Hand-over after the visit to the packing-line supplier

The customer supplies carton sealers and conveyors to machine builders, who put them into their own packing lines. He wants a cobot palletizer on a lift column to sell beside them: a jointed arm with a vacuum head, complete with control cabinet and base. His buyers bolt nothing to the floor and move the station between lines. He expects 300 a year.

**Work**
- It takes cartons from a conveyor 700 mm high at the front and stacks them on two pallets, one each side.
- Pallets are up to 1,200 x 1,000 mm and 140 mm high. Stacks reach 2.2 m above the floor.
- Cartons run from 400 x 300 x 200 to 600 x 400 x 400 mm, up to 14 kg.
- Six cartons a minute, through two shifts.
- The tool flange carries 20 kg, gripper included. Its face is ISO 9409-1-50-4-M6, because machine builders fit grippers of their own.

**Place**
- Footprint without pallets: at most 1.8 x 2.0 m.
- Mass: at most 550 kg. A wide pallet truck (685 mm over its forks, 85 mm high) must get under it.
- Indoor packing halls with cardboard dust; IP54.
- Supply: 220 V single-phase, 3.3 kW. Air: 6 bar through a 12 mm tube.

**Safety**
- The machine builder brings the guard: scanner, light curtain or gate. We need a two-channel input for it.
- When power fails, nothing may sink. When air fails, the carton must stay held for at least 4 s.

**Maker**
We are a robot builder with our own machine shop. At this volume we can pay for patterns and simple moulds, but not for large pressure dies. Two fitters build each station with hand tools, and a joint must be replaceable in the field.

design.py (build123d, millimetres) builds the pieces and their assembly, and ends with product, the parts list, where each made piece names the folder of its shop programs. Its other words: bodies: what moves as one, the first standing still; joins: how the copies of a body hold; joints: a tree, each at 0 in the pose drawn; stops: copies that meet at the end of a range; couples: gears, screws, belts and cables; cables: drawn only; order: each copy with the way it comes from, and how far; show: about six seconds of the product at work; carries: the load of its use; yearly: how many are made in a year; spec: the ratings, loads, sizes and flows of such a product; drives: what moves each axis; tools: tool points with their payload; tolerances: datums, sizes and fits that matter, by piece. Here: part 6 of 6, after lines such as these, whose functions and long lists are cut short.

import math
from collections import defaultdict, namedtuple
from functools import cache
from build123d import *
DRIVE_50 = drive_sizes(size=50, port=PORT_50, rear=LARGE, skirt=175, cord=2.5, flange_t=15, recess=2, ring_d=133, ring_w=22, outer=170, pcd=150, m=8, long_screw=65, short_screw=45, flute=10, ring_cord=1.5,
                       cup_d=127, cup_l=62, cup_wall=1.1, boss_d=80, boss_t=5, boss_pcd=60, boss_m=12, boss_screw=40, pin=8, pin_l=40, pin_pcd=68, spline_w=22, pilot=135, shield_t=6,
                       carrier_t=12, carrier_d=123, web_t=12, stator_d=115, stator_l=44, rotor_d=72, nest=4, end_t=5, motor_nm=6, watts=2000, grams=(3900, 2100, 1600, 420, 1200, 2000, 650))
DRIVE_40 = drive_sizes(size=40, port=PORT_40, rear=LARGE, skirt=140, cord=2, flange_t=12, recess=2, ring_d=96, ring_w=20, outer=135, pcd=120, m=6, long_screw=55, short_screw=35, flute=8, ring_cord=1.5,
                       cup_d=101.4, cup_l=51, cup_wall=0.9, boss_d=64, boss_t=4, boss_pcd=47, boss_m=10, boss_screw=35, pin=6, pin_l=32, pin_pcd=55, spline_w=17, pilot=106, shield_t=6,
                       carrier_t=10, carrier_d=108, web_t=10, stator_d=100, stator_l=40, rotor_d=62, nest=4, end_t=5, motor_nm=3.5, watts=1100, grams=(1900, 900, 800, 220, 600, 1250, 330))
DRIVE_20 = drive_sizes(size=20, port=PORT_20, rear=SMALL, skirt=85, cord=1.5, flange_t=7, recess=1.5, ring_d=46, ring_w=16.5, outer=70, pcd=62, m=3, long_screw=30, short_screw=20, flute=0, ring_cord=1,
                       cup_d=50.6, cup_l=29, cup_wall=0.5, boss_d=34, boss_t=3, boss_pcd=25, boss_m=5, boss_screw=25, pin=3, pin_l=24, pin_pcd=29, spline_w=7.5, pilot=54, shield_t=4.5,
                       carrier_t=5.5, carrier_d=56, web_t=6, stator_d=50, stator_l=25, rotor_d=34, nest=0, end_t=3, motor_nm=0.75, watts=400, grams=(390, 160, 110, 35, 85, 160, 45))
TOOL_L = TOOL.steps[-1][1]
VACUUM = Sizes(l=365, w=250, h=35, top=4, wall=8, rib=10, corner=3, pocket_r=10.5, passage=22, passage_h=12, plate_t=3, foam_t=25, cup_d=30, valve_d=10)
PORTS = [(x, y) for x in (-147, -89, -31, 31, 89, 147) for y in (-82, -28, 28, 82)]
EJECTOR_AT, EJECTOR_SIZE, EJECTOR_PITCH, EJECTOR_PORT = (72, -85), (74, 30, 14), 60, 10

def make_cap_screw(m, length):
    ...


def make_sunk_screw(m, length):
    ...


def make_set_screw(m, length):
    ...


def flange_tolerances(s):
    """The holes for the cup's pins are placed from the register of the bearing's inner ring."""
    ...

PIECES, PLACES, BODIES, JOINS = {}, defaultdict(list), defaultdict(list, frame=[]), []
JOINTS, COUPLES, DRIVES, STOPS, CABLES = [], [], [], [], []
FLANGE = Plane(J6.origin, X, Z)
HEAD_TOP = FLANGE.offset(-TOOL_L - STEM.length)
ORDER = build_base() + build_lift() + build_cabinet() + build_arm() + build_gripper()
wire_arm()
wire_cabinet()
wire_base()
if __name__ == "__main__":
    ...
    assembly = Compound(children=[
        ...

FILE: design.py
        *[at * make_cap_screw(8, 20) for at in PLACES["Screw M8x20"]],  # Screw M8x20
        *[at * make_cap_screw(8, 25) for at in PLACES["Screw M8x25"]],  # Screw M8x25
        *[at * make_cap_screw(8, 40) for at in PLACES["Screw M8x40"]],  # Screw M8x40
        *[at * make_cap_screw(8, 45) for at in PLACES["Screw M8x45"]],  # Screw M8x45
        *[at * make_cap_screw(8, 50) for at in PLACES["Screw M8x50"]],  # Screw M8x50
        *[at * make_cap_screw(8, 65) for at in PLACES["Screw M8x65"]],  # Screw M8x65
        *[at * make_cap_screw(8, 70) for at in PLACES["Screw M8x70"]],  # Screw M8x70
        *[at * make_cap_screw(10, 35) for at in PLACES["Screw M10x35"]],  # Screw M10x35
        *[at * make_cap_screw(12, 25) for at in PLACES["Screw M12x25"]],  # Screw M12x25
        *[at * make_cap_screw(12, 35) for at in PLACES["Screw M12x35"]],  # Screw M12x35
        *[at * make_cap_screw(12, 40) for at in PLACES["Screw M12x40"]],  # Screw M12x40
        *[at * make_cap_screw(12, 50) for at in PLACES["Screw M12x50"]],  # Screw M12x50
        *[at * make_set_screw(3, 4) for at in PLACES["Set screw M3x4"]],  # Set screw M3x4
        *[at * make_sunk_screw(3, 8) for at in PLACES["Sunk screw M3x8"]],  # Sunk screw M3x8
        *[at * make_sunk_screw(3, 10) for at in PLACES["Sunk screw M3x10"]],  # Sunk screw M3x10
        *[at * make_sunk_screw(4, 8) for at in PLACES["Sunk screw M4x8"]],  # Sunk screw M4x8
        *[at * make_sunk_screw(4, 12) for at in PLACES["Sunk screw M4x12"]],  # Sunk screw M4x12
    ])

product = {
    "name": "Cobot palletizer on a lift column",
    "yearly": 300,
    "pieces": PIECES,
    "bodies": dict(BODIES),
    "joins": JOINS,
    # The arm's ranges are the controller's, which also keeps the links off each other, off the column and off the cabinet: it flips the wrist at the pallet's corner beside the cabinet
    # Pallets are up to 1200 x 1000
    "joints": JOINTS,
    "stops": STOPS,
    "couples": COUPLES,
    # With 20 kg at full reach, every axis holds within its rated torque
    # The controller keeps the tool under 1.5 m/s and 3 m/s2, so that no stop tips the station; the speeds here are what each joint can do alone
    "drives": DRIVES,
    "tools": [{"on": "Tool flange-1", "at": list(FLANGE.offset(-TOOL_L).origin), "payload_kg": 20}],
    # Supply rails:
    #   220 V from the mains cord, never more than 15 A, through isolator and C25 breaker: the control and run supplies, and behind two contactors in series the arm supplies and the lift drive
    #   48 V 125 A from two arm supplies in parallel, with the shunt across them, for the motors alone: all six at rated torque and speed would take 121 A, but the controller keeps the sum under 35 A for the mains' sake;
    #     a 63 A breaker, the first conduit, the foot's 80 A connector, and 10 mm2 with 90 A plugs from board to board up to the elbow;
    #     from a 15 A fuse on the elbow's board, 1.5 mm2 with 30 A plugs to the wrists; the conduit's earth core bonds the arm
    #   48 V 1.3 A from the run supply, through a pole of each contactor, the second conduit and the bus cable: the run line, from which alone each joint feeds its brake, its gate drivers and its logic
    #   24 V 6 A from the control supply, through the fused distributor: both controllers, contactor coils, fan, valves, lamp, pendant and sensors, and through a pole of each contactor both lift brakes
    # Loads and inputs:
    #   six joint motors: each on its own drive board's bridge (42 A and 71 A peak; in the wrists 8.4 A and 17 A), by three phase leads, with the thermistor's pair beside them;
    #     each joint brake and encoder head by a short lead to the same board
    #   lift motor with brake and encoder: the lift drive, by one hybrid cable; both limit switches: the controller, by one cable each
    #   screw brake and its pulse sensor: the safety controller, which drops the brake when the screw runs too fast or without a command
    #   stop buttons of desk and pendant, the pendant's enabling switch, and the guards' socket: each by two channels of its own to the safety controller, which has the controller stop all axes,
    #     and 0.5 s later drops both contactors and the lift drive's torque; that sets all eight brakes, whatever the drives do, and the carton stays on, as the air valve is open without current
    #   the arm has no safety-rated limit of force: it runs by itself only while the cell's scanner, light curtain or gate reports clear, and is jogged only while the enabling switch is held
    #   buttons, lamp, pendant, pallet sensors and air valve: the controller's inputs and outputs; fan: the distributor
    #   pressure switch, by the air valve's cable: when the air fails, the controller sets the carton down, within the 5 s for which the receiver works the ejector
    #   vacuum switch, carton probe and release valve: the controller, by their leads in the hose; the joints' field bus: the second conduit, the foot's signal connector, and the bus cable beside the harness
    "cables": CABLES,
    "order": ORDER,
    "tolerances": {f"Output flange {s.size}": flange_tolerances(s) for s in (DRIVE_50, DRIVE_40, DRIVE_20)},
    "show": [{"move": {"shoulder": 18, "elbow": 8, "wrist pitch": 26}, "seconds": 1},
             {"move": {"shoulder": -4, "elbow": -8, "wrist pitch": -12, "lift": 260}, "seconds": 1.2},
             {"move": {"base": 100, "tool roll": -90, "lift": 500, "wrist yaw": 8}, "seconds": 1.6},
             {"move": {"shoulder": 24, "elbow": -14, "wrist pitch": 10, "wrist yaw": 0}, "seconds": 1},
             {"move": {"base": 0, "shoulder": 0, "elbow": 0, "wrist pitch": 0, "tool roll": 0, "lift": 0}, "seconds": 1.8}],
    "carries": [{"on": ["Valve plate-1"], "newtons": 200}],
    "spec": {"grams": 420000, "volts": 220, "watts": 3300, "ip": 54, "mates": [["Tool flange-1", "PCD 50"]],
             # The head works 0.7 bar under the air round it, not over it
             "flows": [{"of": "air", "bar": 0.7, "bore": 2.5, "in": list(HEAD_TOP.from_local_coords((*PORTS[0], -VACUUM.h - VACUUM.foam_t))),
                        "out": list(HEAD_TOP.from_local_coords((EJECTOR_AT[0], EJECTOR_AT[1] + 10, EJECTOR_SIZE[2] / 2)))}]},
}
